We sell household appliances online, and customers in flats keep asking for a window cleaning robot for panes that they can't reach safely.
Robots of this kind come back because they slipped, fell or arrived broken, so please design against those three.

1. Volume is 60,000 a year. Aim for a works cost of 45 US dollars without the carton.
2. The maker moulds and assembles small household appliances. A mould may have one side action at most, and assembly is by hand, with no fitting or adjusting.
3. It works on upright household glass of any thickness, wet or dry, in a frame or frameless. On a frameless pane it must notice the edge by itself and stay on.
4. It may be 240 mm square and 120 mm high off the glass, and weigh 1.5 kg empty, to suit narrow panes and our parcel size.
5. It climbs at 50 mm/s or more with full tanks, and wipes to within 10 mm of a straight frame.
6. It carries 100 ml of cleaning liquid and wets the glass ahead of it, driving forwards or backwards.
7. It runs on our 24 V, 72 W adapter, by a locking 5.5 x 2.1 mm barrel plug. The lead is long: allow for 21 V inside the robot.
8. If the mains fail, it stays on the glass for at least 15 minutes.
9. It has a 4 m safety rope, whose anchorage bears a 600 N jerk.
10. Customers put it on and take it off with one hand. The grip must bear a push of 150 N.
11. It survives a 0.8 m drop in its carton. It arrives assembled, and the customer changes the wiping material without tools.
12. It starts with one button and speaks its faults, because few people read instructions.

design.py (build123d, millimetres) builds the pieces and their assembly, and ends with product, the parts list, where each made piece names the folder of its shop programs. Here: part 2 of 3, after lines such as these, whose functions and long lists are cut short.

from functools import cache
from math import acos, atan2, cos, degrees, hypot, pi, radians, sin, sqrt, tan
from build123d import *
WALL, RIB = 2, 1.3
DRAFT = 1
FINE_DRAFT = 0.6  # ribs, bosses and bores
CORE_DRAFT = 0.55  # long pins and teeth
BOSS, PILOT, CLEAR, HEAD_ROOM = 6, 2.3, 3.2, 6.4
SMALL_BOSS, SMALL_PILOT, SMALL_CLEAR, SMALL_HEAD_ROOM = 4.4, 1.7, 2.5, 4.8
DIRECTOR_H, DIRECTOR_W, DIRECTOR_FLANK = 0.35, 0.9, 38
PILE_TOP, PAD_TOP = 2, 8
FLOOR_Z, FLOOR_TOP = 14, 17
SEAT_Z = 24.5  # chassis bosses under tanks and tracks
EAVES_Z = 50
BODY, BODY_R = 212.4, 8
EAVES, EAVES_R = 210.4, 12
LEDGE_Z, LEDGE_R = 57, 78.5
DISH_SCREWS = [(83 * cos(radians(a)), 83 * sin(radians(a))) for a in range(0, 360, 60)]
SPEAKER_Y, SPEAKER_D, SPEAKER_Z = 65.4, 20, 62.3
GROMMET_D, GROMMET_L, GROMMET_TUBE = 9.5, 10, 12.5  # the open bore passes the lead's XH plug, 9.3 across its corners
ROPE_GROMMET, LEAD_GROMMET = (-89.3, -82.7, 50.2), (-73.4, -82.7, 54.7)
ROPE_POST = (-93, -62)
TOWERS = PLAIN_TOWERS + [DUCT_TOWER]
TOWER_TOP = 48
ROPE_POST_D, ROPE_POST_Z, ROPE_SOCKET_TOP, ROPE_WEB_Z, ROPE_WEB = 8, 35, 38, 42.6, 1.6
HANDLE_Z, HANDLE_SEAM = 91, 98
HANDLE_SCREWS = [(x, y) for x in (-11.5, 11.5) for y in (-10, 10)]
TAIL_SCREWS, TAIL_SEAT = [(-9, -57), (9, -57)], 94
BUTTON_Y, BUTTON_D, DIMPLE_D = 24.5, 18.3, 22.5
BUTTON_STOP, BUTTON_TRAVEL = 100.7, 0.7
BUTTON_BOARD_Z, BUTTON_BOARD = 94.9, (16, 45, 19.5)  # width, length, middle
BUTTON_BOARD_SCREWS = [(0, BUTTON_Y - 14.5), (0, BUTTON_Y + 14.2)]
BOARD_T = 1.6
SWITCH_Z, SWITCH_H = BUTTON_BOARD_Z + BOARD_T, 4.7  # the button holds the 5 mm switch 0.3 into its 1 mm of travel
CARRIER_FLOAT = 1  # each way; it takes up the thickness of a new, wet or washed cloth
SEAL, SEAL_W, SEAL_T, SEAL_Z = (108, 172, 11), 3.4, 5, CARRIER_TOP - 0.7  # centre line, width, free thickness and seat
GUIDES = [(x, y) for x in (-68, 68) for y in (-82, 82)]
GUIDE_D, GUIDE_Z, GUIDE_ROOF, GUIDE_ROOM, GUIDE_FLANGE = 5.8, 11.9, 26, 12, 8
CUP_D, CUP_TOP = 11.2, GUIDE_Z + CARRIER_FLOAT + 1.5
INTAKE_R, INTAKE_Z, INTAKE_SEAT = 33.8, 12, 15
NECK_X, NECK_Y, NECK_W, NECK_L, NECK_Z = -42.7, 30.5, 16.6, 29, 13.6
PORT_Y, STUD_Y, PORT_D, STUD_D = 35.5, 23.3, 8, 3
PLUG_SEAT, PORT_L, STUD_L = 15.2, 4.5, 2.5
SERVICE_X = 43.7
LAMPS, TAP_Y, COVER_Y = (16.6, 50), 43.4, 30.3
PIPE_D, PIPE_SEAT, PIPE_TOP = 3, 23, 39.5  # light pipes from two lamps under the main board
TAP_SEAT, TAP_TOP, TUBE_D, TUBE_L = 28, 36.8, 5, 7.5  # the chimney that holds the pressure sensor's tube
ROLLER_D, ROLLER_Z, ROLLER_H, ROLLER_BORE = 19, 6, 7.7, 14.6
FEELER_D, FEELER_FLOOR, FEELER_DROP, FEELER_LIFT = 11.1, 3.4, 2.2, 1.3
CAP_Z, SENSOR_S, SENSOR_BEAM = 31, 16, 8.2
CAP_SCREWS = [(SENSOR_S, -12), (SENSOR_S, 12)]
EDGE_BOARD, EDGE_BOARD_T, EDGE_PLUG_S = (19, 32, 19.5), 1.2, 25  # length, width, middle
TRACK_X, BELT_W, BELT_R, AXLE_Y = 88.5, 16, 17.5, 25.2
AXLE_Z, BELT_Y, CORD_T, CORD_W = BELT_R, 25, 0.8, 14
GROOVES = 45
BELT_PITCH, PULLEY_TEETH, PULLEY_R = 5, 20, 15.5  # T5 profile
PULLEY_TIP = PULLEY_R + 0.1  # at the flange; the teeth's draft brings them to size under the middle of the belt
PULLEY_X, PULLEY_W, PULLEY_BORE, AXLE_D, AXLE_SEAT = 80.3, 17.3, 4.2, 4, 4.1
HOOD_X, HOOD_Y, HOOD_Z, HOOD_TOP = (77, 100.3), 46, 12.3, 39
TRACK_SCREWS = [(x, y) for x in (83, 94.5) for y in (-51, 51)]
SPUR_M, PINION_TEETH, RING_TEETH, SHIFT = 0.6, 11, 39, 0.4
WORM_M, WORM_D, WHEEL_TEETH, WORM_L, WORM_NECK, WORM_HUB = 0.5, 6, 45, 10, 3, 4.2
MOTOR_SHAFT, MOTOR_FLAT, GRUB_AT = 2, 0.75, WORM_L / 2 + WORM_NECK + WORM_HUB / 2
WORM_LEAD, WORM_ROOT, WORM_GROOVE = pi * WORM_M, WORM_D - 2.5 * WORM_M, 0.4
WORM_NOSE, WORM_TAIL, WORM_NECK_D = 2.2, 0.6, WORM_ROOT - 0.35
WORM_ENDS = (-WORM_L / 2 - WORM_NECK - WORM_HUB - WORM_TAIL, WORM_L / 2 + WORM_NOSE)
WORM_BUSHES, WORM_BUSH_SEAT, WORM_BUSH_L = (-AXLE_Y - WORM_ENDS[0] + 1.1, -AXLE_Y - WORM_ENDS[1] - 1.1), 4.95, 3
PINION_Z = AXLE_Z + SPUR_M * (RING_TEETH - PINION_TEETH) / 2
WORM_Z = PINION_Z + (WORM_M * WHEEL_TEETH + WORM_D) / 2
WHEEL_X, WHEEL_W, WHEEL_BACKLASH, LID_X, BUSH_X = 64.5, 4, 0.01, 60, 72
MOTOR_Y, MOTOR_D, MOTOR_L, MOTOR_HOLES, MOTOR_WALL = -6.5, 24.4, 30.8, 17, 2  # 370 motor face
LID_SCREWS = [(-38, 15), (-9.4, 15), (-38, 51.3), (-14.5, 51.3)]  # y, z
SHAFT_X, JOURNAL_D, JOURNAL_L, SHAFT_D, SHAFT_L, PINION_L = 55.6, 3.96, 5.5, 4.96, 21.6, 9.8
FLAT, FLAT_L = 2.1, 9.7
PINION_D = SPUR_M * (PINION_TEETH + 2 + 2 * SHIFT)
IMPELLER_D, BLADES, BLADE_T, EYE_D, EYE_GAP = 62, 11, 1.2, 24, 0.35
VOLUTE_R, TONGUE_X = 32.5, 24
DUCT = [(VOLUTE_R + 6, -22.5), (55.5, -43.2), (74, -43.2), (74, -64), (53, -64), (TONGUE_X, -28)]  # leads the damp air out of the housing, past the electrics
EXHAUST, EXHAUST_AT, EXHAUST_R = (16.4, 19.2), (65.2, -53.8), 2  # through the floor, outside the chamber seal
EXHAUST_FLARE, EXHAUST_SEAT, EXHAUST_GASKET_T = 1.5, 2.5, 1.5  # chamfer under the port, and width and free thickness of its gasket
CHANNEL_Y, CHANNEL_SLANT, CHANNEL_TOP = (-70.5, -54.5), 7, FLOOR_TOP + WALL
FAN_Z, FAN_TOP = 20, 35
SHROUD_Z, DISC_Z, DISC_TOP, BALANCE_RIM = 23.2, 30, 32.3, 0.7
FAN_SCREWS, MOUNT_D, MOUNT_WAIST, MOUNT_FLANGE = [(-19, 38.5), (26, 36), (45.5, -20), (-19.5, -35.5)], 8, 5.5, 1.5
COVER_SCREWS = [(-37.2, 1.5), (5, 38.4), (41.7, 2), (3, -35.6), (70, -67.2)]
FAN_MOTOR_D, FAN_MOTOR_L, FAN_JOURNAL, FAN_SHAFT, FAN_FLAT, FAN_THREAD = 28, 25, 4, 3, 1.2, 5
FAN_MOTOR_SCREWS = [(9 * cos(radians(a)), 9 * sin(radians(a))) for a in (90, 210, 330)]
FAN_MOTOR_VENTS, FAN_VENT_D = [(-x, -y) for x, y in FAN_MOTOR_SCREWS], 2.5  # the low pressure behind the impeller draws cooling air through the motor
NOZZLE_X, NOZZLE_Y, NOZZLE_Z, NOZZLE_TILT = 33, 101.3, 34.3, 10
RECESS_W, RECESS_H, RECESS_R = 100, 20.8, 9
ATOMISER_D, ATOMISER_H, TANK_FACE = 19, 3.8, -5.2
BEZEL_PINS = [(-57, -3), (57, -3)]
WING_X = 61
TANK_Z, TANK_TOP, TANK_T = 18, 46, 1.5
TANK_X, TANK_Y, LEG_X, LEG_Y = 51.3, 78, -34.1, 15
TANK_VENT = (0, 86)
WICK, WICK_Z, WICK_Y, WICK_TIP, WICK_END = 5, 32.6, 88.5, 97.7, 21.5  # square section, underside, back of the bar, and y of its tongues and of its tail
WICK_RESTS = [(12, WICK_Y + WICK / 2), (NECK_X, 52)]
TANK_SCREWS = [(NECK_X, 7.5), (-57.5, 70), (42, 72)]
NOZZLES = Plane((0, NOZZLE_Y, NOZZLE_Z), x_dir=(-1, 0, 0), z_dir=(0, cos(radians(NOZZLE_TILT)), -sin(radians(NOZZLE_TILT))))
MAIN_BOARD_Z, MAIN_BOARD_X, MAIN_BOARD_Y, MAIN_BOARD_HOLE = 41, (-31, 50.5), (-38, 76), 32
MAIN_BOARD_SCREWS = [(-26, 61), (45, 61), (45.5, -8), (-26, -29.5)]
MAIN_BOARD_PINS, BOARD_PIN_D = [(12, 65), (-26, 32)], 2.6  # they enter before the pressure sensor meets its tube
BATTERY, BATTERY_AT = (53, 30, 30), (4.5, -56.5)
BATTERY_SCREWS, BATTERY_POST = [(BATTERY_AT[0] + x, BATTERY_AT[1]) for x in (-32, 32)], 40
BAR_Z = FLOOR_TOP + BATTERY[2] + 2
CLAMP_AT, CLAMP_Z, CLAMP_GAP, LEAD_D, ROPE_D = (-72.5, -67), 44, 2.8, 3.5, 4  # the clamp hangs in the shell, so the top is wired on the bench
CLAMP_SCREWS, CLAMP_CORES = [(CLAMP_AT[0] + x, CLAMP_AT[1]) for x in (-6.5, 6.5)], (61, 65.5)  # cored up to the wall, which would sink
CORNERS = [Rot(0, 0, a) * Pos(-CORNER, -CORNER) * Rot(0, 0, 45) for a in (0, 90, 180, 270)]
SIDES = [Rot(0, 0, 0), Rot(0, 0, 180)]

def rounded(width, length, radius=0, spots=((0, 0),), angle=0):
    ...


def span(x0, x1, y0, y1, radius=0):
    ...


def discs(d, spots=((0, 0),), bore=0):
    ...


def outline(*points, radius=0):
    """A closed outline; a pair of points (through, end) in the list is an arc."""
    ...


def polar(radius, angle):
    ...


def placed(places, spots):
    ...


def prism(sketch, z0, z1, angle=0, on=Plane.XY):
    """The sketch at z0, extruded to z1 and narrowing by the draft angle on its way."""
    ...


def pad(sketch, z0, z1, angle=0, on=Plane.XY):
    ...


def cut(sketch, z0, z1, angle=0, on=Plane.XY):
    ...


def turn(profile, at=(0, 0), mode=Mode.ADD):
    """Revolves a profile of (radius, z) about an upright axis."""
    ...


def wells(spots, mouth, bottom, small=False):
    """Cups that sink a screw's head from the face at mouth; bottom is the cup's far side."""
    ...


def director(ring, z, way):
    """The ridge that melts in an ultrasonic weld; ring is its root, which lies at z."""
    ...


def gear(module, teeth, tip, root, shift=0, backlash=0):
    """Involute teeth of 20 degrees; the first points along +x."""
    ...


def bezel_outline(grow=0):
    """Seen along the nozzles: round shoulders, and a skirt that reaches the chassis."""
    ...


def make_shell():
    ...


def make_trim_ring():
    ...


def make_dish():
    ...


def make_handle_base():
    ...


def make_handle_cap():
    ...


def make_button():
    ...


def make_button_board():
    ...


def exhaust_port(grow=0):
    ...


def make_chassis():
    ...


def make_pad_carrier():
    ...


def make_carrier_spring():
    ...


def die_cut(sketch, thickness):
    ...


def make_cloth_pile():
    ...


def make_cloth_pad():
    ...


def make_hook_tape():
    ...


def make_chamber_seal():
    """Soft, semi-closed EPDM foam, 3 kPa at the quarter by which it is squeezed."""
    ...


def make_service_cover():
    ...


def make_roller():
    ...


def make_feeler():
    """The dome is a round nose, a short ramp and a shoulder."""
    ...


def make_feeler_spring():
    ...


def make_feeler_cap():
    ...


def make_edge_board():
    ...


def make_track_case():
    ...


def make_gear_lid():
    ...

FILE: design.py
def make_worm():
    """One start, right hand. The middle of the thread is z = 0."""
    root, over = WORM_ROOT / 2, WORM_D / 2 + WORM_M + 0.05
    mouth = WORM_GROOVE / 2 + (over - root) * tan(radians(20))
    with BuildPart() as groove:
        with BuildLine() as path:
            Helix(WORM_LEAD, WORM_LEAD, root)
        sweep(Plane.XZ * outline((root, -WORM_GROOVE / 2), (over, -mouth), (over, mouth), (root, WORM_GROOVE / 2)), path.line, is_frenet=True)
    with BuildPart() as p:
        pad(discs(WORM_D + 2 * WORM_M), -WORM_L / 2, WORM_L / 2)
        for lead in range(-4, 4):
            add(Pos(0, 0, lead * WORM_LEAD) * groove.part, mode=Mode.SUBTRACT)
        pad(discs(WORM_NECK_D), *WORM_ENDS)
        pad(discs(WORM_D + 2 * WORM_M), WORM_HUB / 2 - GRUB_AT, -WORM_HUB / 2 - GRUB_AT)
        cut(discs(MOTOR_SHAFT), -2 * WORM_L, WORM_L)
        cut(discs(2, [(0, -GRUB_AT)]), 0, -WORM_D, on=Plane.YZ)  # M2
    return p.part


def make_worm_wheel():
    """Right-hand helical teeth at the worm's lead angle, 4.8 degrees, hobbed in a moulded blank. The worm's thread is thinned by 0.07."""
    pitch, start = WORM_M * WHEEL_TEETH / 2, SHAFT_X + JOURNAL_L - WHEEL_X
    teeth, twist = gear(WORM_M, WHEEL_TEETH, pitch + WORM_M, pitch - 1.25 * WORM_M, backlash=WHEEL_BACKLASH), degrees(WORM_M / WORM_D / pitch)
    with BuildPart() as p:
        loft([Pos(0, 0, z) * Rot(0, 0, twist * z) * teeth.face() for z in (-WHEEL_W / 2, WHEEL_W / 2)], ruled=True)
        cut(discs(2 * pitch - 4.6), 1, WHEEL_W / 2)
        cut(discs(2 * pitch - 4.6), -1, -WHEEL_W / 2)
        pad(discs(8.6), 0, start + FLAT_L, DRAFT)
        pad(discs(8.6), 0, start, DRAFT)
        cut(discs(SHAFT_D - 0.06) - span(FLAT, 5, -5, 5), start, start + FLAT_L)
    return p.part


def make_pinion_shaft():
    pitch = SPUR_M * PINION_TEETH / 2
    with BuildPart() as p:
        j, s = JOURNAL_D / 2, SHAFT_D / 2
        turn(outline((0, 0), (j - 0.3, 0), (j, 0.3), (j, JOURNAL_L), (s - 0.3, JOURNAL_L), (s, JOURNAL_L + 0.3), (s, SHAFT_L), (0, SHAFT_L)))
        pad(gear(SPUR_M, PINION_TEETH, PINION_D / 2, pitch + SPUR_M * (SHIFT - 1.25), SHIFT, 0.05), SHAFT_L, SHAFT_L + PINION_L)
        cut(span(FLAT, 5, -5, 5), JOURNAL_L, JOURNAL_L + FLAT_L)
    return p.part


def pulley_blank():
    """T5 pulley with its flange at the far end, cored from that side to the web."""
    r, points = PULLEY_TIP, [polar(PULLEY_TIP, -5.7)]
    for k in range(PULLEY_TEETH):
        a, step = 360 * k / PULLEY_TEETH, 360 / PULLEY_TEETH
        points += [polar(r - 1.3, a - 4.2), polar(r - 1.3, a + 4.2), polar(r, a + 5.7), (polar(r, a + step / 2), polar(r, a + step - 5.7))]
    with BuildPart() as p:
        pad(outline(*points), PULLEY_W - 1, 0, CORE_DRAFT)
        pad(discs(2 * PULLEY_R + 2.4), PULLEY_W - 1, PULLEY_W)
        cut(discs(2 * PULLEY_R - 6, bore=AXLE_D + 3.2), PULLEY_W, PULLEY_W / 2 + 1, DRAFT)
    return p.part


def pulley_bore():
    """Cored from both ends; it runs on the axle at its waist."""
    return [prism(discs(PULLEY_BORE), PULLEY_W / 2, end, -CORE_DRAFT)[0] for end in (0, PULLEY_W)]


def make_drive_pulley():
    pitch, web = SPUR_M * RING_TEETH / 2, PULLEY_W / 2 - 1
    with BuildPart() as p:
        add(pulley_blank())
        cut(gear(SPUR_M, RING_TEETH, pitch + SPUR_M * (SHIFT + 1.25), pitch - 0.25, SHIFT, -0.1), 0, web)  # inner teeth
        pad(discs(AXLE_D + 3.2), 0, web, -DRAFT)
        pad(discs(AXLE_D + 3.1, bore=PULLEY_BORE + 0.3), PULLEY_W, PULLEY_W + 0.4)  # thrust face that keeps it near the apron
        add(pulley_bore(), mode=Mode.SUBTRACT)
    return p.part


def make_idler():
    with BuildPart() as p:
        add(pulley_blank())
        cut(discs(2 * PULLEY_R - 6, bore=AXLE_D + 3.2), 0, PULLEY_W / 2 - 1, DRAFT)
        add(pulley_bore(), mode=Mode.SUBTRACT)
    return p.part


def round_the_belt(radius, count, start=0):
    """Evenly spaced places on the belt's path at that radius, with y pointing outward."""
    half, places = 2 * BELT_Y + pi * radius, []
    for k in range(count):
        side, run = divmod(start + 2 * half * k / count + 1e-9, half)
        straight = min(run, 2 * BELT_Y)
        places.append(SIDES[int(side)] * Pos(straight - BELT_Y, 0) * Rot(0, 0, -degrees((run - straight) / radius)))
    return places


def make_belt():
    pitch_r = BELT_PITCH * PULLEY_TEETH / (2 * pi)
    tooth = outline((-1.25, PULLEY_R + 0.2), (-1.25, PULLEY_R - 0.35), (-0.9, PULLEY_R - 1.2), (0.9, PULLEY_R - 1.2), (1.25, PULLEY_R - 0.35), (1.25, PULLEY_R + 0.2))
    groove = outline((-0.2, BELT_R - 0.4), (0.2, BELT_R - 0.4), (0.45, BELT_R + 0.1), (-0.45, BELT_R + 0.1))
    with BuildSketch() as section:
        SlotCenterToCenter(2 * BELT_Y, 2 * BELT_R)
        SlotCenterToCenter(2 * BELT_Y, 2 * PULLEY_R, mode=Mode.SUBTRACT)
        add([place * tooth for place in round_the_belt(pitch_r, PULLEY_TEETH + 4 * BELT_Y // BELT_PITCH)])
        add([place * groove for place in round_the_belt(BELT_R, GROOVES, 1.5)], mode=Mode.SUBTRACT)
    with BuildPart() as p:
        pad(section.sketch, -BELT_W / 2, BELT_W / 2)
        add(make_belt_cord(), mode=Mode.SUBTRACT)
    return p.part


def make_belt_cord():
    """Wound on the lands of the mould's core, on the pitch line."""
    with BuildSketch() as section:
        SlotCenterToCenter(2 * BELT_Y, 2 * (PULLEY_R + CORD_T))
        SlotCenterToCenter(2 * BELT_Y, 2 * PULLEY_R, mode=Mode.SUBTRACT)
    with BuildPart(mode=Mode.PRIVATE) as p:
        pad(section.sketch, -CORD_W / 2, CORD_W / 2)
    return p.part


# ---------------------------------------------------------------- fan
def volute(grow=0):
    """Three arcs that open clockwise from the tongue, and the exhaust duct."""
    r = VOLUTE_R
    with BuildSketch() as s:
        add(outline((TONGUE_X, -sqrt(r * r - TONGUE_X ** 2)), (polar(r, -70), (0, -r)), ((-r - 1.5, 1.5), (0, r + 3)),
                    (((r + 6) * sqrt(0.5), (r + 6) * sqrt(0.5) - 3), (r + 6, -3)), *DUCT))
        fillet([v for v in s.vertices() if any(hypot(v.X - x, v.Y - y) < 0.01 for x, y in DUCT)], 3)
        if grow:
            offset(amount=grow)
    return s.sketch


def lugs(spots, width):
    """Ears that reach in toward the volute; the one on the duct reaches along y."""
    with BuildSketch() as s:
        for x, y in spots:
            with Locations(Pos(x, y) * Rot(0, 0, -90 if y < DUCT[2][1] else degrees(atan2(y, x))) * Pos(-width / 3, 0)):
                SlotCenterToCenter(2 * width / 3, width)
    return s.sketch

def make_fan_housing():
    flange = FAN_TOP - WALL
    with BuildPart() as p:
        pad(volute(WALL), flange, FAN_Z, DRAFT)
        pad(volute(WALL) + lugs(FAN_SCREWS, MOUNT_D + 1) - discs(MOUNT_WAIST, FAN_SCREWS), flange, FAN_TOP)
        pad(discs(SMALL_BOSS + 0.4, COVER_SCREWS), FAN_TOP, FAN_TOP - 7, DRAFT)
        cut(volute(), FAN_TOP, FAN_Z + WALL, FINE_DRAFT)
        cut(discs(SMALL_PILOT, COVER_SCREWS), FAN_TOP, FAN_TOP - 5.5, CORE_DRAFT)
        pad(discs(61, bore=55.4), FAN_Z, FLOOR_TOP, DRAFT)  # presses the inlet gasket
        cut(discs(EYE_D + 2.5 + 2 * EYE_GAP) + rounded(*EXHAUST, 2.8, [EXHAUST_AT]), FLOOR_TOP, FAN_Z + WALL)
    return p.part


def make_fan_cover():
    with BuildPart() as p:
        pad(volute(WALL) + lugs(COVER_SCREWS, 5.4) - discs(SMALL_CLEAR, COVER_SCREWS), FAN_TOP, FAN_TOP + WALL)
        pad(volute(-0.07) - volute(-1.2), FAN_TOP, FAN_TOP - 1.5, 2)  # centres the cover, and with it the impeller's eye
        cut(discs(10.05) + discs(CLEAR, FAN_MOTOR_SCREWS) + discs(FAN_VENT_D, FAN_MOTOR_VENTS), FAN_TOP, FAN_TOP + WALL)
    return p.part


def blades():
    """Curved backward, to 45 degrees at the tip, for a fan that turns clockwise."""
    tip, eye = IMPELLER_D / 2 - 1.3, EYE_D / 2 + 2.6
    with BuildSketch() as s:
        for k in range(BLADES):
            a = 360 * k / BLADES
            SlotArc(Edge.make_three_point_arc(polar(eye, a), polar((eye + tip) / 2, a + 24), polar(tip, a + 40)), BLADE_T)
    return s.sketch


def balance_rim():
    """Stock on disc and shroud. The wheel's supplier balances it to G6.3, once welded, by nicking these two rims"""
    return discs(IMPELLER_D - 1, bore=IMPELLER_D - 4)


def make_impeller():
    with BuildPart() as p:
        pad(discs(IMPELLER_D), DISC_Z, DISC_TOP - BALANCE_RIM)
        pad(balance_rim() + discs(6), DISC_TOP - BALANCE_RIM, DISC_TOP)
        pad(blades(), SHROUD_Z + 1, DISC_Z, -FINE_DRAFT)
        turn(outline((0, SHROUD_Z), (3.3, SHROUD_Z), (3.6, DISC_Z - 1.5), (5, DISC_Z), (0, DISC_Z)))
        cut(discs(FAN_SHAFT - 0.03) - span(FAN_FLAT, 2, -2, 2), SHROUD_Z, DISC_TOP)
    return p.part


def make_impeller_shroud():
    r, z = EYE_D / 2, SHROUD_Z
    with BuildPart() as p:
        turn(outline((r, FAN_Z), (r + 1.2, FAN_Z), (r + 1.3, z - 0.4), (r + 1.7, z), (IMPELLER_D / 2, z), (IMPELLER_D / 2, z + 1.4), (r + 1.4, z + 1.4), ((r + 0.45, z + 1), (r + 0.06, z))))
        pad(balance_rim(), z, z - BALANCE_RIM + 0.2)
        cut(blades(), z + 1, z + 1.4)  # the blades' tips fill these weld grooves, which centres the shroud
    return p.part


def make_exhaust_gasket():
    """The fan housing's floor squeezes it by a third on the channel's roof."""
    return die_cut(Pos(*EXHAUST_AT).inverse() * (exhaust_port(EXHAUST_SEAT) - exhaust_port()), EXHAUST_GASKET_T)


def make_fan_gasket():
    return die_cut(discs(62, bore=54.4), 3)


# ---------------------------------------------------------------- tanks and nozzles
def tank_plan(inset=0):
    x, front = TANK_X - inset, NOZZLE_Y + 6
    return outline((-x, LEG_Y + inset), (LEG_X - inset, LEG_Y + inset), (LEG_X - inset, TANK_Y + inset), (x, TANK_Y + inset), (x, front), (-x, front), radius=3.2 - inset / 2)


def tank_room():
    with BuildPart() as p:
        pad(tank_plan(TANK_T + 0.3), TANK_TOP, TANK_Z + TANK_T, FINE_DRAFT)
        split(bisect_by=NOZZLES.offset(TANK_FACE - TANK_T), keep=Keep.BOTTOM)
        pad(rounded(NECK_W - 4, NECK_L - 4, 1.5, [(NECK_X, NECK_Y)]), TANK_Z + TANK_T, PLUG_SEAT + TANK_T)
    return p.part


def tank_ports():
    """The nozzles' ports and the holes for the bezel's pins, as seen from the front."""
    wall = lambda spots: [(v.X, v.Z) for v in (NOZZLES.from_local_coords((x, y, TANK_FACE - TANK_T / 2)) for x, y in spots)]
    return discs(9, wall([(-NOZZLE_X, 0), (NOZZLE_X, 0)])) + discs(2.9, wall(BEZEL_PINS))


@cache
def make_front_tank():
    neck, port, stud = [(NECK_X, NECK_Y)], [(NECK_X, PORT_Y)], [(NECK_X, STUD_Y)]
    with BuildPart() as p:
        pad(tank_plan(), TANK_Z, TANK_TOP, FINE_DRAFT)
        split(bisect_by=NOZZLES.offset(TANK_FACE), keep=Keep.BOTTOM)
        with BuildPart():  # wings that take the bezel's pins
            pad(span(-WING_X, WING_X, -25, 5), TANK_FACE, TANK_FACE - WALL, on=NOZZLES)
            split(bisect_by=Plane.XY.offset(TANK_Z))
        pad(rounded(NECK_W + 6, NECK_L + 6, 4, neck) + rounded(6, 12, 0, [(NECK_X, 12), (42, 76)]) + rounded(12, 6, 0, [(-54, 70)]), TANK_Z, TANK_Z + TANK_T)
        pad(rounded(NECK_W, NECK_L, 2, neck), TANK_Z, NECK_Z, DRAFT)
        wells(TANK_SCREWS, TANK_Z, SEAT_Z + WALL)
        add(tank_room(), mode=Mode.SUBTRACT)
        cut(rounded(NECK_W - 2.4, NECK_L - 2.4, 1, neck), NECK_Z, PLUG_SEAT)
        pad(discs(PORT_D + 2.4, port), PLUG_SEAT + PORT_L, PLUG_SEAT + TANK_T)
        pad(discs(STUD_D + 2.4, stud), PLUG_SEAT + STUD_L, PLUG_SEAT + TANK_T)
        pad(rounded(RIB, WICK + 1, 0, WICK_RESTS[:1]) + rounded(WICK + 1, RIB, 0, WICK_RESTS[1:]), WICK_Z, TANK_Z + TANK_T, -FINE_DRAFT)
        cut(discs(PORT_D, port), PLUG_SEAT, PLUG_SEAT + PORT_L, FINE_DRAFT)
        cut(discs(STUD_D, stud), PLUG_SEAT, PLUG_SEAT + STUD_L)
        cut(tank_ports(), -NOZZLE_Y, -TANK_Y - 8, on=Plane.XZ)
    return p.part


def make_rear_tank():
    return mirror(make_front_tank(), Plane.XZ)


@cache
def make_front_tank_lid():
    front = NOZZLES.offset(TANK_FACE).intersect(Axis((0, 0, TANK_TOP), (0, 1, 0))).Y
    plan = lambda inset, short: tank_plan(inset) - span(-60, 60, front - short, 120)
    under, middle = TANK_TOP + DIRECTOR_H, TANK_T / 2
    with BuildPart() as p:
        pad(plan(0.3, 0) - discs(2, [TANK_VENT]), under, under + TANK_T)
        director(plan(0.3 + middle - DIRECTOR_W / 2, middle - DIRECTOR_W / 2) - plan(0.3 + middle + DIRECTOR_W / 2, middle + DIRECTOR_W / 2), under, -1)
        pad(plan(TANK_T + 0.45, 2.1) - plan(TANK_T + 1.65, 3.3), under, TANK_TOP - 1.5)  # tongue that locates it
        # Pegs press the wick on its rests, and stand behind its tongues
        pad(discs(2.4, WICK_RESTS), under, WICK_Z + WICK - 0.6, DRAFT)
        pad(discs(2.6, [(x, WICK_Y - 1.1) for x in (-NOZZLE_X, NOZZLE_X)]), under, WICK_Z + 1, DRAFT)
    return p.part


def make_rear_tank_lid():
    return mirror(make_front_tank_lid(), Plane.XZ)


def make_wick():
    """Polyester wick felt, which lifts water over 100 mm: its tongues wet both mesh discs from any corner of the tank, whichever way the robot heads"""
    half, front, end = WICK / 2, WICK_Y + WICK, TANK_X - 3.5
    tongues = [point for x in (NOZZLE_X, -NOZZLE_X) for point in ((x + half, front), (x + half, WICK_TIP), (x - half, WICK_TIP), (x - half, front))]
    return die_cut(outline((NECK_X - half, WICK_END), (NECK_X + half, WICK_END), (NECK_X + half, WICK_Y), (end, WICK_Y), (end, front), *tongues, (NECK_X - half, front), radius=0.6), WICK)


def outer_wall(inset=0):
    """The plane of the shell's front wall, as the bezel sees it."""
    lean = Vector(0, EAVES_Z - FLOOR_TOP, (BODY - EAVES) / 2)
    return Plane(NOZZLES.location.inverse() * Plane((0, BODY / 2 - inset, FLOOR_TOP), z_dir=lean).location)


def under_the_recess():
    with BuildPart() as p:
        pad(span(-RECESS_W, RECESS_W, -40, -RECESS_H / 2 - WALL), -WALL, 15, DRAFT)
        split(bisect_by=outer_wall(WALL), keep=Keep.BOTTOM)
    return p.part


def make_nozzle_bezel():
    nozzles, x, y, r = [(-NOZZLE_X, 0), (NOZZLE_X, 0)], RECESS_W / 2, RECESS_H / 2, RECESS_R
    with BuildSketch() as recess:
        Rectangle(2 * x, 2 * y)
        fillet(recess.vertices().group_by(Axis.Y)[-1], r)
        fillet(recess.vertices().group_by(Axis.Y)[0], 1.5)
    with BuildPart() as p:
        pad(bezel_outline(), -WALL, 15, FINE_DRAFT)
        split(bisect_by=outer_wall(), keep=Keep.BOTTOM)
        split(bisect_by=Plane(NOZZLES.location.inverse() * Pos(0, 0, FLOOR_TOP)))
        add(under_the_recess(), mode=Mode.SUBTRACT)
        cut(recess.sketch, 0, 15, -DRAFT)
        pad(rounded(14, 7, 3, [(x - 3.5 * x / abs(x), y) for x, y in BEZEL_PINS]), -WALL, 0)
        pad(discs(2.4, BEZEL_PINS), -WALL, TANK_FACE - WALL - 0.5, FINE_DRAFT)
        # Sockets for the atomisers, each with a gap for the lead. They are welded to the tank, so each seal is clamped all round its own rim
        gaps, rim = rounded(3, 6, 0, [(x, 10) for x, _ in nozzles]), TANK_FACE + DIRECTOR_H
        pad(discs(ATOMISER_D + 2.8, nozzles, bore=ATOMISER_D + 0.2) - gaps, -WALL, rim)
        director(discs(ATOMISER_D + 1.5 + DIRECTOR_W, nozzles, bore=ATOMISER_D + 1.5 - DIRECTOR_W) - gaps, rim, -1)
        for nozzle in nozzles:
            turn(outline((0, -WALL), (5.2, -WALL), (5.2, 0.9 - WALL), (7, 0), (0, 0)), nozzle, Mode.SUBTRACT)
    return p.part


def make_fill_plug():
    """The origin is the middle of the neck; the pull tab points to +y."""
    port, stud, face = [(0, PORT_Y - NECK_Y)], [(0, STUD_Y - NECK_Y)], NECK_Z
    with BuildPart() as p:
        pad(rounded(NECK_W - 2.8, NECK_L - 2.8, 1), face, PLUG_SEAT)
        pad(span(-4, 4, NECK_L / 2 - 3.5, NECK_L / 2 + 2.5, 1.2), face - 1, face)
        pad(discs(PORT_D + 2, port, bore=PORT_D) + discs(STUD_D + 1.5, stud), face - 0.5, face)
        r, bead = PORT_D / 2 + 0.2, PLUG_SEAT + PORT_L + 0.1  # the bead catches behind the port
        turn(outline((0, PLUG_SEAT), (r, PLUG_SEAT), (r, bead), (r + 0.3, bead + 0.4), (r - 0.5, bead + 1.8), (0, bead + 1.8)), port[0])
        r, head = STUD_D / 2 + 0.2, PLUG_SEAT + STUD_L + 0.1  # the anchor stud seals its hole, and its mushroom head stays in the tank
        turn(outline((0, PLUG_SEAT), (r, PLUG_SEAT), (r, head), (r + 0.8, head), (r + 0.8, head + 0.6), (r - 0.7, head + 2.8), (0, head + 2.8)), stud[0])
        cut(discs(PORT_D - 2.4, port), face, bead + 0.4)
    return p.part


def make_neck_gasket():
    return die_cut(rounded(NECK_W + 6.2, NECK_L + 6.2, 5.1) - rounded(NECK_W + 0.1, NECK_L + 0.1, 2), 1.5)


# ---------------------------------------------------------------- electrics
def make_main_board():
    with BuildPart() as p:
        pad(span(*MAIN_BOARD_X, *MAIN_BOARD_Y, 3) - discs(MAIN_BOARD_HOLE) - discs(CLEAR, MAIN_BOARD_SCREWS) - discs(BOARD_PIN_D + 0.1, MAIN_BOARD_PINS), 0, BOARD_T)
    return p.part


def make_battery_bar():
    ends = [(x - BATTERY_AT[0], 0) for x, _ in BATTERY_SCREWS]
    with BuildPart() as p:
        pad(rounded(2 * ends[1][0] + 12, 16, 5), BAR_Z, BAR_Z + 2.5)
        wells(ends, BAR_Z + 2.5, BATTERY_POST)
    return p.part


def make_battery_pad():
    return die_cut(rounded(46, 15, 2), 3)


def make_cord_clamp():
    ends = [(x - CLAMP_AT[0], 0) for x, _ in CLAMP_SCREWS]
    with BuildPart() as p:
        pad(rounded(20, 7, 3.4), CLAMP_GAP, 5.5)
        pad(discs(BOSS + 0.4, ends), CLAMP_GAP, 0, DRAFT)
        cut(discs(CLEAR, ends), 0, 5.5)
    return p.part


# ---------------------------------------------------------------- bought parts
def lathe(*points):
    with BuildPart() as p:
        turn(outline(*points))
    return p.part


def make_screw(d, length, head, height, point):
    """Pan head with a cross recess."""
    tip = 0.1 * d if point > 1 else 0.38 * d
    with BuildPart() as p:
        turn(outline((0, -length), (tip, -length), (d / 2, point - length), (d / 2, 0), (head / 2, 0), (head / 2, 0.55 * height), (0.32 * head, height), (0, height)))
        cut(rounded(0.5 * head, 0.12 * head) + rounded(0.12 * head, 0.5 * head), 0.45 * height, height)
    return p.part


def make_flange_screw():
    with BuildPart() as p:
        add(make_screw(2.9, 9.5, 5.5, 2.4, 2.3))
        pad(discs(GUIDE_FLANGE), 0, 0.7)
    return p.part


def make_axle():
    """Clevis pin. Its head is shut in between the track case and the chassis."""
    r = AXLE_D / 2
    return lathe((0, -28), (r - 0.6, -28), (r, -27), (r, 0), (3, 0), (3, 0.6), (2.6, 1), (0, 1))


def make_bush(bore):
    r = bore / 2
    return lathe((r, -1), (r + 3, -1), (r + 3, 0), (r + 2, 0), (r + 2, 4.7), (r + 1.7, 5), (r, 5))


def make_worm_bush():
    r = MOTOR_SHAFT / 2
    return lathe((r, -1), (3.5, -1), (3.5, 0), (2.5, 0), (2.5, WORM_BUSH_L - 0.3), (2.2, WORM_BUSH_L), (r, WORM_BUSH_L))


def make_drive_motor():
    """Can, pilot and encoder board; the face is z = 0."""
    with BuildPart() as p:
        pad(discs(MOTOR_D), 0, -MOTOR_L)
        fillet(p.edges().group_by(Axis.Z)[-1], 1)
        pad(discs(6.4), 0, 1.7)
        pad(discs(MOTOR_D - 2), -MOTOR_L, -MOTOR_L - 1.6)
        pad(span(-11, -7, -7, 7), -MOTOR_L - 1.6, -MOTOR_L - 7)  # six-way socket
        cut(discs(2.1), 2, -MOTOR_L - 2)
        cut(discs(3, [(-MOTOR_HOLES / 2, 0), (MOTOR_HOLES / 2, 0)]), 0, -3.5)
    return p.part


def make_drive_rotor():
    """Long shaft with a flat, and the encoder's magnet."""
    back, worm, r = -MOTOR_L - 2.2, AXLE_Y + MOTOR_Y, MOTOR_SHAFT / 2 - 0.01
    end = MOTOR_Y - WORM_BUSHES[1] + WORM_BUSH_L
    with BuildPart() as p:
        turn(outline((0, back - 3), (6, back - 3), (6, back), (r, back), (r, end - 0.3), (r - 0.2, end), (0, end)))
        cut(span(-MOTOR_FLAT, -2, -2, 2), worm - GRUB_AT - 1.5, worm - GRUB_AT + 1.5)
    return p.part


def make_set_screw():
    with BuildPart() as p:
        turn(outline((0, -3), (0.75, -3), (1, -2.75), (1, 0), (0, 0)))
        with BuildSketch():
            RegularPolygon(0.45, 6, major_radius=False)
        extrude(amount=-1.2, mode=Mode.SUBTRACT)
    return p.part


def make_fan_motor():
    with BuildPart() as p:
        pad(discs(FAN_MOTOR_D), 0, FAN_MOTOR_L)
        fillet(p.edges().group_by(Axis.Z)[-1], 1.5)
        pad(discs(10), 0, -1.8)
        cut(discs(FAN_JOURNAL + 0.08), -2, FAN_MOTOR_L - 2)
        cut(discs(FAN_VENT_D, FAN_MOTOR_VENTS), 0, FAN_MOTOR_L)
        cut(discs(3, FAN_MOTOR_SCREWS), 0, 4)
    return p.part


def make_fan_rotor():
    """Shaft with a shoulder, a flat and an M3 end."""
    end, shoulder, r = SHROUD_Z - FAN_THREAD - FAN_TOP - WALL, DISC_TOP - FAN_TOP - WALL, FAN_SHAFT / 2
    with BuildPart() as p:
        turn(outline((0, end), (r - 0.3, end), (r, end + 0.3), (r, shoulder), (FAN_JOURNAL / 2, shoulder), (FAN_JOURNAL / 2, FAN_MOTOR_L - 2.1), (0, FAN_MOTOR_L - 2.1)))
        cut(span(FAN_FLAT, 2, -2, 2), end, shoulder)
    return p.part


def make_fan_mount():
    """Rubber grommet round a flanged steel sleeve, on which the screw is drawn tight."""
    r, waist, top = MOUNT_D / 2, MOUNT_WAIST / 2, WALL + MOUNT_FLANGE
    return lathe((1.6, -MOUNT_FLANGE), (r - 0.8, -MOUNT_FLANGE), (r, -0.6), (r, 0), (waist, 0), (waist, WALL), (r, WALL), (r, top), (1.6, top))


def make_lock_nut():
    with BuildPart() as p:
        with BuildSketch():
            RegularPolygon(2.75, 6, major_radius=False)
        extrude(amount=2.4)
        turn(outline((0, 2.4), (2.6, 2.4), (2.6, 3.5), (2.2, 4), (0, 4)))
        cut(discs(FAN_SHAFT), 0, 4)
    return p.part


def make_atomiser():
    """A 16 mm piezo mesh disc in its silicone seat, which has a sealing bead toward the tank."""
    r, h = ATOMISER_D / 2, ATOMISER_H
    return lathe((0, -1.2), (5, -1.2), (5, 0), (r, 0), (r, 0.8 - h), (8.2, 0.8 - h), (7.8, -h), (6.4, -h), (6, 0.8 - h), (5, 0.8 - h), (5, -1.9), (0, -1.9))


def make_tank_vent():
    return die_cut(discs(8), 0.3)


def make_battery():
    length, width, height = BATTERY
    with BuildPart() as p:
        pad(rounded(width, height, 7, [(0, height / 2)]), -length / 2, length / 2, on=Plane.YZ)
    return p.part


def make_speaker():
    r = SPEAKER_D / 2
    return lathe((0, -4), (5.5, -4), (5.5, -2.6), (r, -2.2), (r, 0), (r - 1.2, 0), (4, -1), (0, -0.5))


def make_grommet(bore):
    """Slit along one side. It is put round its cable and pressed up into the shell, until its flange seats on the tube."""
    r, b = GROMMET_D / 2, bore / 2
    return lathe((b, -1.5), (r + 1.2, -1.5), (r + 1.2, 0), (r + 0.2, 0), (r + 0.2, 3), (r, 3.6), (r, GROMMET_L - 0.6), (r - 0.6, GROMMET_L), (b + 0.4, GROMMET_L), (b, GROMMET_L - 0.4))


def make_light_pipe():
    r, collar, top = PIPE_D / 2, PIPE_SEAT - FLOOR_Z, PIPE_TOP - FLOOR_Z
    return lathe((0, 0), (r - 0.3, 0), (r, 0.3), (r, collar), (r + 0.6, collar), (r + 0.6, collar + 1), (r, collar + 1), (r, top), (0, top))


def make_switch():
    with BuildPart() as p:
        pad(rounded(6, 6, 0.5), 0, 3.4)
        cut(discs(3.1), 1.5 - BUTTON_TRAVEL, 3.4)
    return p.part


def make_switch_stem():
    return die_cut(discs(3), SWITCH_H - 1.5)


def make_optical_switch():
    with BuildPart() as p:
        pad(rounded(6.2, 13.4), 0, -10.5)
        cut(rounded(7, 5), -3, -10.5)
    return p.part


def make_pressure_sensor():
    with BuildPart() as p:
        pad(rounded(7, 7, 0.5), 0, -3.5)
        pad(discs(3.2), -3.5, -9)
        pad(discs(3.2), -9, -10, 25)
        cut(discs(1.3), -3, -10)
    return p.part


def make_pressure_tube():
    return die_cut(discs(TUBE_D, bore=2.8), TUBE_L)


def make_supply_plug():
    """Inline 5.5 x 2.1 barrel socket with a locking ring."""
    return lathe((0, 0), (2.6, 0), (3.6, 12), (4.8, 13), (4.8, 30), (5.5, 30), (5.5, 38), (2.8, 38), (2.8, 28), (1, 28), (1, 36), (0, 36))


def make_rope_eye():
    with BuildPart() as p:
        Torus(ROPE_POST_D / 2 + 0.2 + ROPE_D / 2, ROPE_D / 2)
    return p.part


def make_carabiner():
    with BuildPart() as p:
        with BuildLine() as path:
            FilletPolyline((0, -7), (50, -12), (50, 12), (0, 7), radius=6, close=True)
        sweep(Plane(path.line @ 0, z_dir=path.line % 0) * discs(5), path.line)
    return p.part


# ---------------------------------------------------------------- assembly
def along_x(x, y, z, way=1):
    return Plane((x, y, z), x_dir=(0, 0, 1), z_dir=(way, 0, 0)).location


def on_motor_axis(y, up=0):
    return Plane((WHEEL_X, y, WORM_Z + up), x_dir=(0, 0, -1), z_dir=(0, -1, 0)).location


def from_above(spots, z):
    return [Pos(x, y, z) for x, y in spots]


def from_below(spots, z):
    return [Pos(x, y, z) * Rot(180, 0, 0) for x, y in spots]


def copies(name, first, last=None):
    return [f"{name}-{k}" for k in range(first, (last or first) + 1)]


def put(names, way=None, travel=30, **more):
    return {"put": names.split(", ") if isinstance(names, str) else names, **({"from": list(way), "travel": travel} if way else {}), **more}


def cable(d, finish, *points):
    """Each point is x, y, z and the way that the cable heads there."""
    return {"d": d, "finish": finish, "through": [["body", list(p[:3]), list(p[3:])] for p in points]}


def lead(cores, across, *points, pitch=1, plug=2, first=None):
    """A ribbon of cores. It spreads to the pitch of its plug at the last point, where its row of pins runs from pin 1 along across.
    first is the step from pin to pin of a board's plug at the first point."""
    side, before, ribbon = Vector(across), Vector(points[-1][3:]), [[] for _ in cores]
    for k, point in enumerate(reversed(points)):
        at, way = Vector(point[:3]), Vector(point[3:]).normalized()
        side, before = side - (before + way) * (side.dot(way) / (1 + before.dot(way))), way
        step = Vector(first) if first and k == len(points) - 1 else side * (pitch if k else plug)
        for n, path in enumerate(ribbon):
            path.insert(0, (*(round(v, 2) for v in at + step * (n - (len(cores) - 1) / 2)), *point[3:]))
    return [cable(pitch - 0.05, f"{colour} rubber", *path) for colour, path in zip(cores, ribbon)]


if __name__ == "__main__":
    screw, long_screw = make_screw(2.9, 9.5, 5.5, 2.4, 2.3), make_screw(2.9, 13, 5.5, 2.4, 2.3)
    small_screw, long_small_screw = make_screw(2.2, 6.5, 4.2, 1.8, 1.8), make_screw(2.2, 9.5, 4.2, 1.8, 1.8)
    motor_screw, set_screw = make_screw(3, 5, 5.6, 2.4, 0.4), make_set_screw()
    track_case, gear_lid, worm, worm_wheel, pinion_shaft = make_track_case(), make_gear_lid(), make_worm(), make_worm_wheel(), make_pinion_shaft()
    drive_pulley, idler, belt, axle = make_drive_pulley(), make_idler(), make_belt(), make_axle()
    belt_cord, worm_bush, fan_mount, flange_screw, carrier_spring, wick = make_belt_cord(), make_worm_bush(), make_fan_mount(), make_flange_screw(), make_carrier_spring(), make_wick()
    case_bush, lid_bush, drive_motor, drive_rotor = make_bush(5), make_bush(4), make_drive_motor(), make_drive_rotor()
    roller, feeler, feeler_spring, feeler_cap = make_roller(), make_feeler(), make_feeler_spring(), make_feeler_cap()
    edge_board, optical_switch, light_pipe, tank_vent = make_edge_board(), make_optical_switch(), make_light_pipe(), make_tank_vent()
    bezel, atomiser, fill_plug, neck_gasket = make_nozzle_bezel(), make_atomiser(), make_fill_plug(), make_neck_gasket()
    EYE_Z, PLUG_AT, CARABINER_AT = (ROPE_SOCKET_TOP + ROPE_WEB_Z) / 2, (-50, -124, 5.5), (-62, -146, 2.5)
    assembly = Compound(children=[
        Location() * make_chassis(),  # Chassis-1
        Location() * make_shell(),  # Shell-1
        Location() * make_trim_ring(),  # Trim ring-1
        Location() * make_dish(),  # Dish-1
        Location() * make_handle_base(),  # Handle base-1
        Location() * make_handle_cap(),  # Handle cap-1
        Pos(0, BUTTON_Y) * make_button(),  # Button-1
        Pos(0, 0, BUTTON_BOARD_Z) * make_button_board(),  # Button board-1
        Pos(0, BUTTON_Y, SWITCH_Z) * make_switch(),  # Tact switch-1
        Pos(0, BUTTON_Y, SWITCH_Z + 1.5) * make_switch_stem(),  # Switch stem-1
        Pos(0, SPEAKER_Y, SPEAKER_Z) * make_speaker(),  # Speaker-1
        Pos(*ROPE_GROMMET) * make_grommet(ROPE_D),  # Rope grommet-1
        Pos(*LEAD_GROMMET) * make_grommet(LEAD_D),  # Lead grommet-1
        Location() * make_pad_carrier(),  # Pad carrier-1
        *[place * carrier_spring for place in from_above(GUIDES, CUP_TOP)],  # Carrier spring
        Pos(0, 0, SEAL_Z) * make_chamber_seal(),  # Chamber seal-1
        Pos(0, 0, PAD_TOP) * make_hook_tape(),  # Hook tape-1
        Pos(0, 0, PILE_TOP) * make_cloth_pad(),  # Cloth pad-1
        Location() * make_cloth_pile(),  # Cloth pile-1
        Pos(SERVICE_X, COVER_Y, FLOOR_Z) * make_service_cover(),  # Service cover-1
        *[Pos(SERVICE_X, y, FLOOR_Z) * light_pipe for y in LAMPS],  # Light pipe
        *[side * track_case for side in SIDES],  # Track case
        *[side * gear_lid for side in SIDES],  # Gear lid
        *[side * on_motor_axis(MOTOR_Y) * drive_motor for side in SIDES],  # Drive motor
        *[side * on_motor_axis(MOTOR_Y) * drive_rotor for side in SIDES],  # Drive rotor
        *[side * on_motor_axis(-AXLE_Y) * worm for side in SIDES],  # Worm
        *[side * Pos(WHEEL_X, GRUB_AT - AXLE_Y, WORM_Z + MOTOR_FLAT + 3) * set_screw for side in SIDES],  # Set screw
        *[side * along_x(WHEEL_X, -AXLE_Y, PINION_Z) * worm_wheel for side in SIDES],  # Worm wheel
        *[side * along_x(SHAFT_X, -AXLE_Y, PINION_Z) * pinion_shaft for side in SIDES],  # Pinion shaft
        *[side * along_x(BUSH_X, -AXLE_Y, PINION_Z) * case_bush for side in SIDES],  # Case bush
        *[side * along_x(LID_X, -AXLE_Y, PINION_Z, -1) * lid_bush for side in SIDES],  # Lid bush
        *[side * Pos(WHEEL_X, y, WORM_Z) * Rot(turned, 0, 0) * worm_bush for side in SIDES for y, turned in zip(WORM_BUSHES, (-90, 90))],  # Worm bush
        *[side * along_x(PULLEY_X, -AXLE_Y, AXLE_Z) * drive_pulley for side in SIDES],  # Drive pulley
        *[side * along_x(2 * TRACK_X - PULLEY_X, AXLE_Y, AXLE_Z, -1) * idler for side in SIDES],  # Idler
        *[side * along_x(HOOD_X[1], y, AXLE_Z) * axle for side in SIDES for y in (-AXLE_Y, AXLE_Y)],  # Axle
        *[side * Pos(TRACK_X, 0, AXLE_Z) * Plane.YZ.location * belt for side in SIDES],  # Belt
        *[side * Pos(TRACK_X, 0, AXLE_Z) * Plane.YZ.location * belt_cord for side in SIDES],  # Belt cord
        *[side * on_motor_axis(MOTOR_Y - MOTOR_WALL, up) * motor_screw for side in SIDES for up in (-MOTOR_HOLES / 2, MOTOR_HOLES / 2)],  # Motor screw
        *[side * along_x(LID_X - WALL, y, z, -1) * small_screw for side in SIDES for y, z in LID_SCREWS],  # Lid screw
        *[place * screw for place in from_above(placed(SIDES, TRACK_SCREWS), SEAT_Z + WALL)],  # Track screw
        Pos(0, 0, INTAKE_SEAT) * make_fan_gasket(),  # Fan gasket-1
        Pos(*EXHAUST_AT, CHANNEL_TOP) * make_exhaust_gasket(),  # Exhaust gasket-1
        Location() * make_fan_housing(),  # Fan housing-1
        Location() * make_fan_cover(),  # Fan cover-1
        Location() * make_impeller(),  # Impeller-1
        Location() * make_impeller_shroud(),  # Impeller shroud-1
        Pos(0, 0, FAN_TOP + WALL) * make_fan_motor(),  # Fan motor-1
        Pos(0, 0, FAN_TOP + WALL) * make_fan_rotor(),  # Fan rotor-1
        Pos(0, 0, SHROUD_Z) * Rot(180, 0, 0) * make_lock_nut(),  # Impeller nut-1
        *[place * motor_screw for place in from_below(FAN_MOTOR_SCREWS, FAN_TOP)],  # Fan motor screw
        *[place * small_screw for place in from_above(COVER_SCREWS, FAN_TOP + WALL)],  # Cover screw
        *[place * fan_mount for place in from_above(FAN_SCREWS, FAN_TOP - WALL)],  # Fan mount
        *[place * long_screw for place in from_above(FAN_SCREWS, FAN_TOP + MOUNT_FLANGE)],  # Fan screw
        Location() * make_front_tank(),  # Front tank-1
        Location() * make_rear_tank(),  # Rear tank-1
        Location() * make_front_tank_lid(),  # Front tank lid-1
        Location() * make_rear_tank_lid(),  # Rear tank lid-1
        *[side * Pos(*TANK_VENT, TANK_TOP + DIRECTOR_H + TANK_T) * tank_vent for side in SIDES],  # Tank vent
        *[place * wick for place in (Pos(0, 0, WICK_Z), Pos(0, 0, WICK_Z + WICK) * Rot(180, 0, 0))],  # Wick
        *[side * NOZZLES.location * bezel for side in SIDES],  # Nozzle bezel

        *[side * NOZZLES.location * Pos(x, 0, -WALL) * atomiser for side in SIDES for x in (-NOZZLE_X, NOZZLE_X)],  # Atomiser
        *[Pos(NECK_X, y) * side * fill_plug for y, side in zip((NECK_Y, -NECK_Y), SIDES)],  # Fill plug
        *[Pos(NECK_X, y, FLOOR_TOP) * neck_gasket for y in (NECK_Y, -NECK_Y)],  # Neck gasket
        *[place * screw for place in from_above([(x, y * end) for end in (1, -1) for x, y in TANK_SCREWS], SEAT_Z + WALL)],  # Tank screw
        *[corner * Pos(0, 0, ROLLER_Z) * roller for corner in CORNERS],  # Roller
        *[corner * feeler for corner in CORNERS],  # Feeler
        *[corner * Pos(0, 0, FEELER_FLOOR) * feeler_spring for corner in CORNERS],  # Feeler spring
        *[corner * feeler_cap for corner in CORNERS],  # Feeler cap
        *[corner * Pos(0, 0, CAP_Z + WALL) * edge_board for corner in CORNERS],  # Edge board
        *[corner * Pos(SENSOR_S, 0, CAP_Z + WALL) * optical_switch for corner in CORNERS],  # Optical switch
        *[place * long_small_screw for place in from_above(placed(CORNERS, CAP_SCREWS), CAP_Z + WALL + EDGE_BOARD_T)],  # Corner screw
        Pos(0, 0, MAIN_BOARD_Z) * make_main_board(),  # Main board-1
        Pos(SERVICE_X, TAP_Y, MAIN_BOARD_Z) * make_pressure_sensor(),  # Pressure sensor-1
        Pos(SERVICE_X, TAP_Y, TAP_SEAT) * make_pressure_tube(),  # Pressure tube-1
        *[place * screw for place in from_above(MAIN_BOARD_SCREWS, MAIN_BOARD_Z + BOARD_T)],  # Board screw
        Pos(*BATTERY_AT, FLOOR_TOP) * make_battery(),  # Battery-1
        Pos(*BATTERY_AT, BAR_Z - 3) * make_battery_pad(),  # Battery pad-1
        Pos(*BATTERY_AT) * make_battery_bar(),  # Battery bar-1
        *[place * screw for place in from_above(BATTERY_SCREWS, BATTERY_POST + WALL)],  # Battery screw
        Pos(*CLAMP_AT, CLAMP_Z) * Rot(180, 0, 0) * make_cord_clamp(),  # Cord clamp-1
        *[place * long_screw for place in from_below(CLAMP_SCREWS, CLAMP_Z - 5.5)],  # Clamp screw
        *[place * small_screw for place in from_below(BUTTON_BOARD_SCREWS, BUTTON_BOARD_Z)],  # Button screw
        *[place * small_screw for place in from_below(TAIL_SCREWS, TAIL_SEAT)],  # Tail screw
        *[place * long_screw for place in from_below(HANDLE_SCREWS, HANDLE_Z - WALL)],  # Handle screw
        *[place * screw for place in from_below(DISH_SCREWS, LEDGE_Z)],  # Dish screw
        *[place * screw for place in from_below(TOWERS, TOWER_TOP - WALL)],  # Shell screw
        Pos(*ROPE_POST, ROPE_POST_Z - WALL) * Rot(180, 0, 0) * long_screw,  # Anchor screw-1
        *[place * flange_screw for place in from_below(GUIDES, GUIDE_Z)],  # Carrier screw
        Pos(*ROPE_POST, EYE_Z) * make_rope_eye(),  # Rope eye-1
        along_x(*PLUG_AT) * make_supply_plug(),  # Supply plug-1
        Pos(*CARABINER_AT) * make_carabiner(),  # Carabiner-1
    ])

    def made(name, material, finish, **more):
        return {name: {"folder": name.lower().replace(" ", "_"), "material": material, "finish": finish, **more}}

    def bought(name, what, finish, material, grams, **more):
        return {name: {"bought": what, "finish": finish, "material": material, "grams": grams, **more}}

    def tapped(spots, depth):
        return [{"male": False, "d": 3, "pitch": 0.5, "from": [x, y, 0], "to": [x, y, depth]} for x, y in spots]

    WHITE, GREY, BLACK, SMOKE = "white plastic", "#a2a2a2 plastic", "black plastic", "#3c3c3e plastic"
    DRIVE_MOTOR = "370 carbon-brush DC motor 24 V 6 W 7000 rpm with long shaft and Hall encoder"
    FAN_MOTOR = "ventilated brushless motor 24 V 50 W, wound for 27000 rpm under load at 21 V, with driver, two ball bearings and a stainless shaft"  # the air that it moves is damp
    FAN_WHEEL = "fan wheel 62 mm, moulded, welded and balanced to G6.3"
    SWITCH = "silicone tact switch 6 x 6 x 5, travel 1 mm, 3.5 N"
    pieces = {
        **made("Chassis", "ABS", WHITE), **made("Shell", "ABS", WHITE), **made("Trim ring", "ABS", GREY), **made("Dish", "ABS", WHITE),
        **made("Handle base", "PC-ABS", WHITE), **made("Handle cap", "ABS", WHITE), **made("Button", "PC", "#c8c8ca paint"),
        **made("Pad carrier", "ABS", WHITE), **made("Carrier spring", "stainless steel 304", "stainless steel"), **made("Chamber seal", "foam", BLACK), **made("Hook tape", "fabric", WHITE),
        **made("Cloth pad", "foam", "grey fabric"),  # foam sold laminated to loop cloth
        **made("Cloth pile", "fabric", "grey fabric"), **made("Service cover", "silicone", "#8a8a8a rubber"),
        **made("Track case", "PA6-GF30", BLACK), **made("Gear lid", "PA6-GF30", BLACK), **made("Worm", "brass C360", "brass"),
        **made("Worm wheel", "acetal (POM)", WHITE), **made("Pinion shaft", "stainless steel 303", "stainless steel"),
        **made("Drive pulley", "acetal (POM)", BLACK), **made("Idler", "acetal (POM)", BLACK), **made("Belt", "rubber EPDM", "black rubber"),
        **made("Fan gasket", "foam", BLACK), **made("Exhaust gasket", "foam", BLACK), **made("Fan housing", "ABS", BLACK), **made("Fan cover", "PC-ABS", BLACK),
        **made("Front tank", "ABS", SMOKE), **made("Rear tank", "ABS", SMOKE), **made("Front tank lid", "ABS", SMOKE), **made("Rear tank lid", "ABS", SMOKE),
        **made("Nozzle bezel", "ABS", WHITE), **made("Fill plug", "silicone", "#6e6e70 rubber"), **made("Neck gasket", "foam", BLACK), **made("Wick", "felt", "white fabric"),
        **made("Roller", "acetal (POM)", WHITE), **made("Feeler", "acetal (POM)", BLACK), **made("Feeler spring", "stainless steel 304", "stainless steel"),
        **made("Feeler cap", "ABS", BLACK), **made("Battery bar", "ABS", BLACK), **made("Battery pad", "foam", BLACK), **made("Cord clamp", "PA6", WHITE),
        **made("Main board", "FR4", "green plastic"), **made("Button board", "FR4", "green plastic"), **made("Edge board", "FR4", "green plastic"),
        **bought("Drive motor", DRIVE_MOTOR, "zinc steel", "steel", 56, threads=tapped([(-MOTOR_HOLES / 2, 0), (MOTOR_HOLES / 2, 0)], -3.5)),
        **bought("Drive rotor", DRIVE_MOTOR, "steel", "steel", 4),
        **bought("Fan motor", FAN_MOTOR, "aluminium", "aluminium 6061-T6", 78, threads=tapped(FAN_MOTOR_SCREWS, 4)),
        **bought("Fan rotor", FAN_MOTOR, "stainless steel", "stainless steel 420", 3.7,
                 threads=[{"male": True, "d": FAN_SHAFT, "pitch": 0.5, "from": [0, 0, SHROUD_Z - FAN_THREAD - FAN_TOP - WALL], "to": [0, 0, SHROUD_Z + 1 - FAN_TOP - WALL]}]),
        **bought("Impeller", FAN_WHEEL, BLACK, "PA6-GF30", 9.6), **bought("Impeller shroud", FAN_WHEEL, BLACK, "PA6-GF30", 5.3),
        **bought("Axle", "clevis pin ISO 2341 A 4 x 28", "stainless steel", "stainless steel 303", 3),
        **bought("Tank vent", "self-adhesive water-repellent acrylic vent membrane 8 mm", WHITE, "acrylic", 0.02),
        **bought("Case bush", "flanged sintered bronze bush 5 x 9 x 6, flange 11 x 1", "bronze", "sintered bronze", 2),
        **bought("Lid bush", "flanged sintered bronze bush 4 x 8 x 6, flange 10 x 1", "bronze", "sintered bronze", 1.7),
        **bought("Worm bush", "flanged oil-filled sintered iron bush 2 x 5 x 4, flange 7 x 1", "steel", "sintered steel", 0.5),
        **bought("Belt cord", "aramid tension cord 0.8 mm, wound endless, 200 mm", "#b89b4a fabric", "fabric", 1.8),
        **bought("Fan mount", "rubber anti-vibration grommet 5.5 x 8 x 5 with flanged steel sleeve", "black rubber", "rubber EPDM", 0.4),
        **bought("Light pipe", "light pipe 3 x 25.5 with collar", "clear", "acrylic", 0.2),
        **bought("Carrier screw", "thread-forming flange-head screw 2.9 x 9.5, flange 8, stainless", "stainless steel", "stainless steel 304", 0.9,
                 threads=[{"male": True, "d": 2.9, "pitch": -1.1, "from": [0, 0, 0], "to": [0, 0, -9.5]}]),
        **bought("Atomiser", "piezo mesh atomiser 16 mm 108 kHz 1.5 W in a silicone seat", "#9a9ca0 rubber", "silicone", 2),
        **bought("Battery", "lithium-ion pack 4S 14500, 14.8 V 500 mAh, with protection board and thermistor", "#2a55a8 plastic", "PVC", 85),
        **bought("Speaker", "speaker 20 mm 8 ohm 1 W", BLACK, "steel", 3),
        **bought("Tact switch", SWITCH, "steel", "PA6", 0.1), **bought("Switch stem", SWITCH, BLACK, "PA6", 0.02),
        **bought("Optical switch", "slotted optical switch ITR9608", BLACK, "PC", 0.7),
        **bought("Pressure sensor", "pressure sensor XGZP6859D, -10 kPa", BLACK, "PA6", 0.4),
        **bought("Pressure tube", "silicone tube 2.8 x 5", "clear", "silicone", 0.3),
        **bought("Rope grommet", "split rubber bush 4 x 9.5 x 10 with flange", "black rubber", "rubber EPDM", 0.9),
        **bought("Lead grommet", "split rubber bush 3.5 x 9.5 x 10 with flange", "black rubber", "rubber EPDM", 0.9),
        **bought("Supply plug", "supply lead with a locking 5.5 x 2.1 barrel connector, 24 V 3 A", BLACK, "PVC", 22),
        **bought("Rope eye", "braided polyester safety rope 4 mm x 4 m", "black fabric", "fabric", 0.5),
        **bought("Carabiner", "steel carabiner 5 x 55", "steel", "steel", 19),
        "Impeller nut": {"bought": "ISO10511 M3x0.5 A2"},
        **{f"{name} screw": {"bought": "TAPPING 2.9x9.5"} for name in ("Track", "Tank", "Board", "Battery", "Dish", "Shell")},
        **{f"{name} screw": {"bought": "TAPPING 2.9x13"} for name in ("Fan", "Clamp", "Handle", "Anchor")},
        **{f"{name} screw": {"bought": "TAPPING 2.2x6.5"} for name in ("Lid", "Cover", "Button", "Tail")},
        "Corner screw": {"bought": "TAPPING 2.2x9.5"},
        # These three are bought with a locking patch on the thread
        "Motor screw": {"bought": "ISO7045 M3x5"}, "Fan motor screw": {"bought": "ISO7045 M3x5 A2"}, "Set screw": {"bought": "ISO4026 M2x3"},
    }

    UP, DOWN = (0, 0, 1), (0, 0, -1)
    bodies = {"body": ["Chassis-1"], "fan": ["Impeller-1", "Impeller shroud-1", "Fan rotor-1", "Impeller nut-1"], "button": ["Button-1", "Switch stem-1"],
              "carrier": ["Pad carrier-1", "Chamber seal-1", "Hook tape-1", "Cloth pad-1", "Cloth pile-1"]}
    joints = [{"name": "fan", "type": "hinge", "on": "body", "moves": "fan", "at": [0, 0, DISC_Z], "axis": DOWN},
              {"name": "button", "type": "slide", "on": "body", "moves": "button", "at": [0, BUTTON_Y, BUTTON_STOP], "axis": DOWN, "range": [0, BUTTON_TRAVEL], "holds_by": ["Switch stem-1", "Tact switch-1"]},
              {"name": "carrier", "type": "slide", "on": "body", "moves": "carrier", "at": [0, 0, CUP_TOP], "axis": DOWN, "range": [-CARRIER_FLOAT, CARRIER_FLOAT],
               "lifted": True, "holds_by": "load"}]  # the glass holds it in; off the pane its springs push it out to the screws' flanges
    stops = [{"joint": "button", "at": 0, "between": ["Button-1", "Handle cap-1"]}, {"joint": "button", "at": BUTTON_TRAVEL, "between": ["Switch stem-1", "Tact switch-1"]},
             {"joint": "carrier", "at": -CARRIER_FLOAT, "between": ["Pad carrier-1", "Chassis-1"]}, {"joint": "carrier", "at": CARRIER_FLOAT, "between": ["Pad carrier-1", "Carrier screw-1"]}]
    # 40 W at the shaft, of which 4500 Pa take 36; the peak is the starting torque, at low speed and within the driver's 2.2 A
    drives = [{"joint": "fan", "by": ["Fan motor-1", "Fan rotor-1"], "rated": 0.014, "peak": 0.03, "speed": 27000 * 6}]
    joins = [["Impeller-1", "Fan rotor-1", "press"], ["Impeller shroud-1", "Impeller-1", "weld"], ["Speaker-1", "Dish-1", "glue"],
             ["Tact switch-1", "Button board-1", "solder"], ["Pressure sensor-1", "Main board-1", "solder"],
             ["Pressure tube-1", "Chassis-1", "press"], ["Pressure tube-1", "Pressure sensor-1", "press"], ["Service cover-1", "Chassis-1", "press"],
             ["Rope grommet-1", "Shell-1", "press"], ["Lead grommet-1", "Shell-1", "press"], ["Chamber seal-1", "Pad carrier-1", "glue"], ["Fan gasket-1", "Chassis-1", "glue"],
             ["Exhaust gasket-1", "Chassis-1", "glue"], *[[mount, "Fan housing-1", "snap"] for mount in copies("Fan mount", 1, 4)],
             ["Battery pad-1", "Battery bar-1", "glue"], ["Hook tape-1", "Pad carrier-1", "glue"], ["Cloth pile-1", "Cloth pad-1", "glue"],  # laminated, and stitched round the edge
             ["Cloth pad-1", "Hook tape-1", "linked"],  # hook and loop, which the user peels apart
             ["Light pipe-1", "Chassis-1", "glue"], ["Light pipe-2", "Chassis-1", "glue"]]
    springs = [{"copy": f"Carrier spring-{k}", "from": ["carrier", [x, y, CUP_TOP]], "to": ["body", [x, y, GUIDE_ROOF]]} for k, (x, y) in enumerate(GUIDES, 1)]
    couples, order = [], []
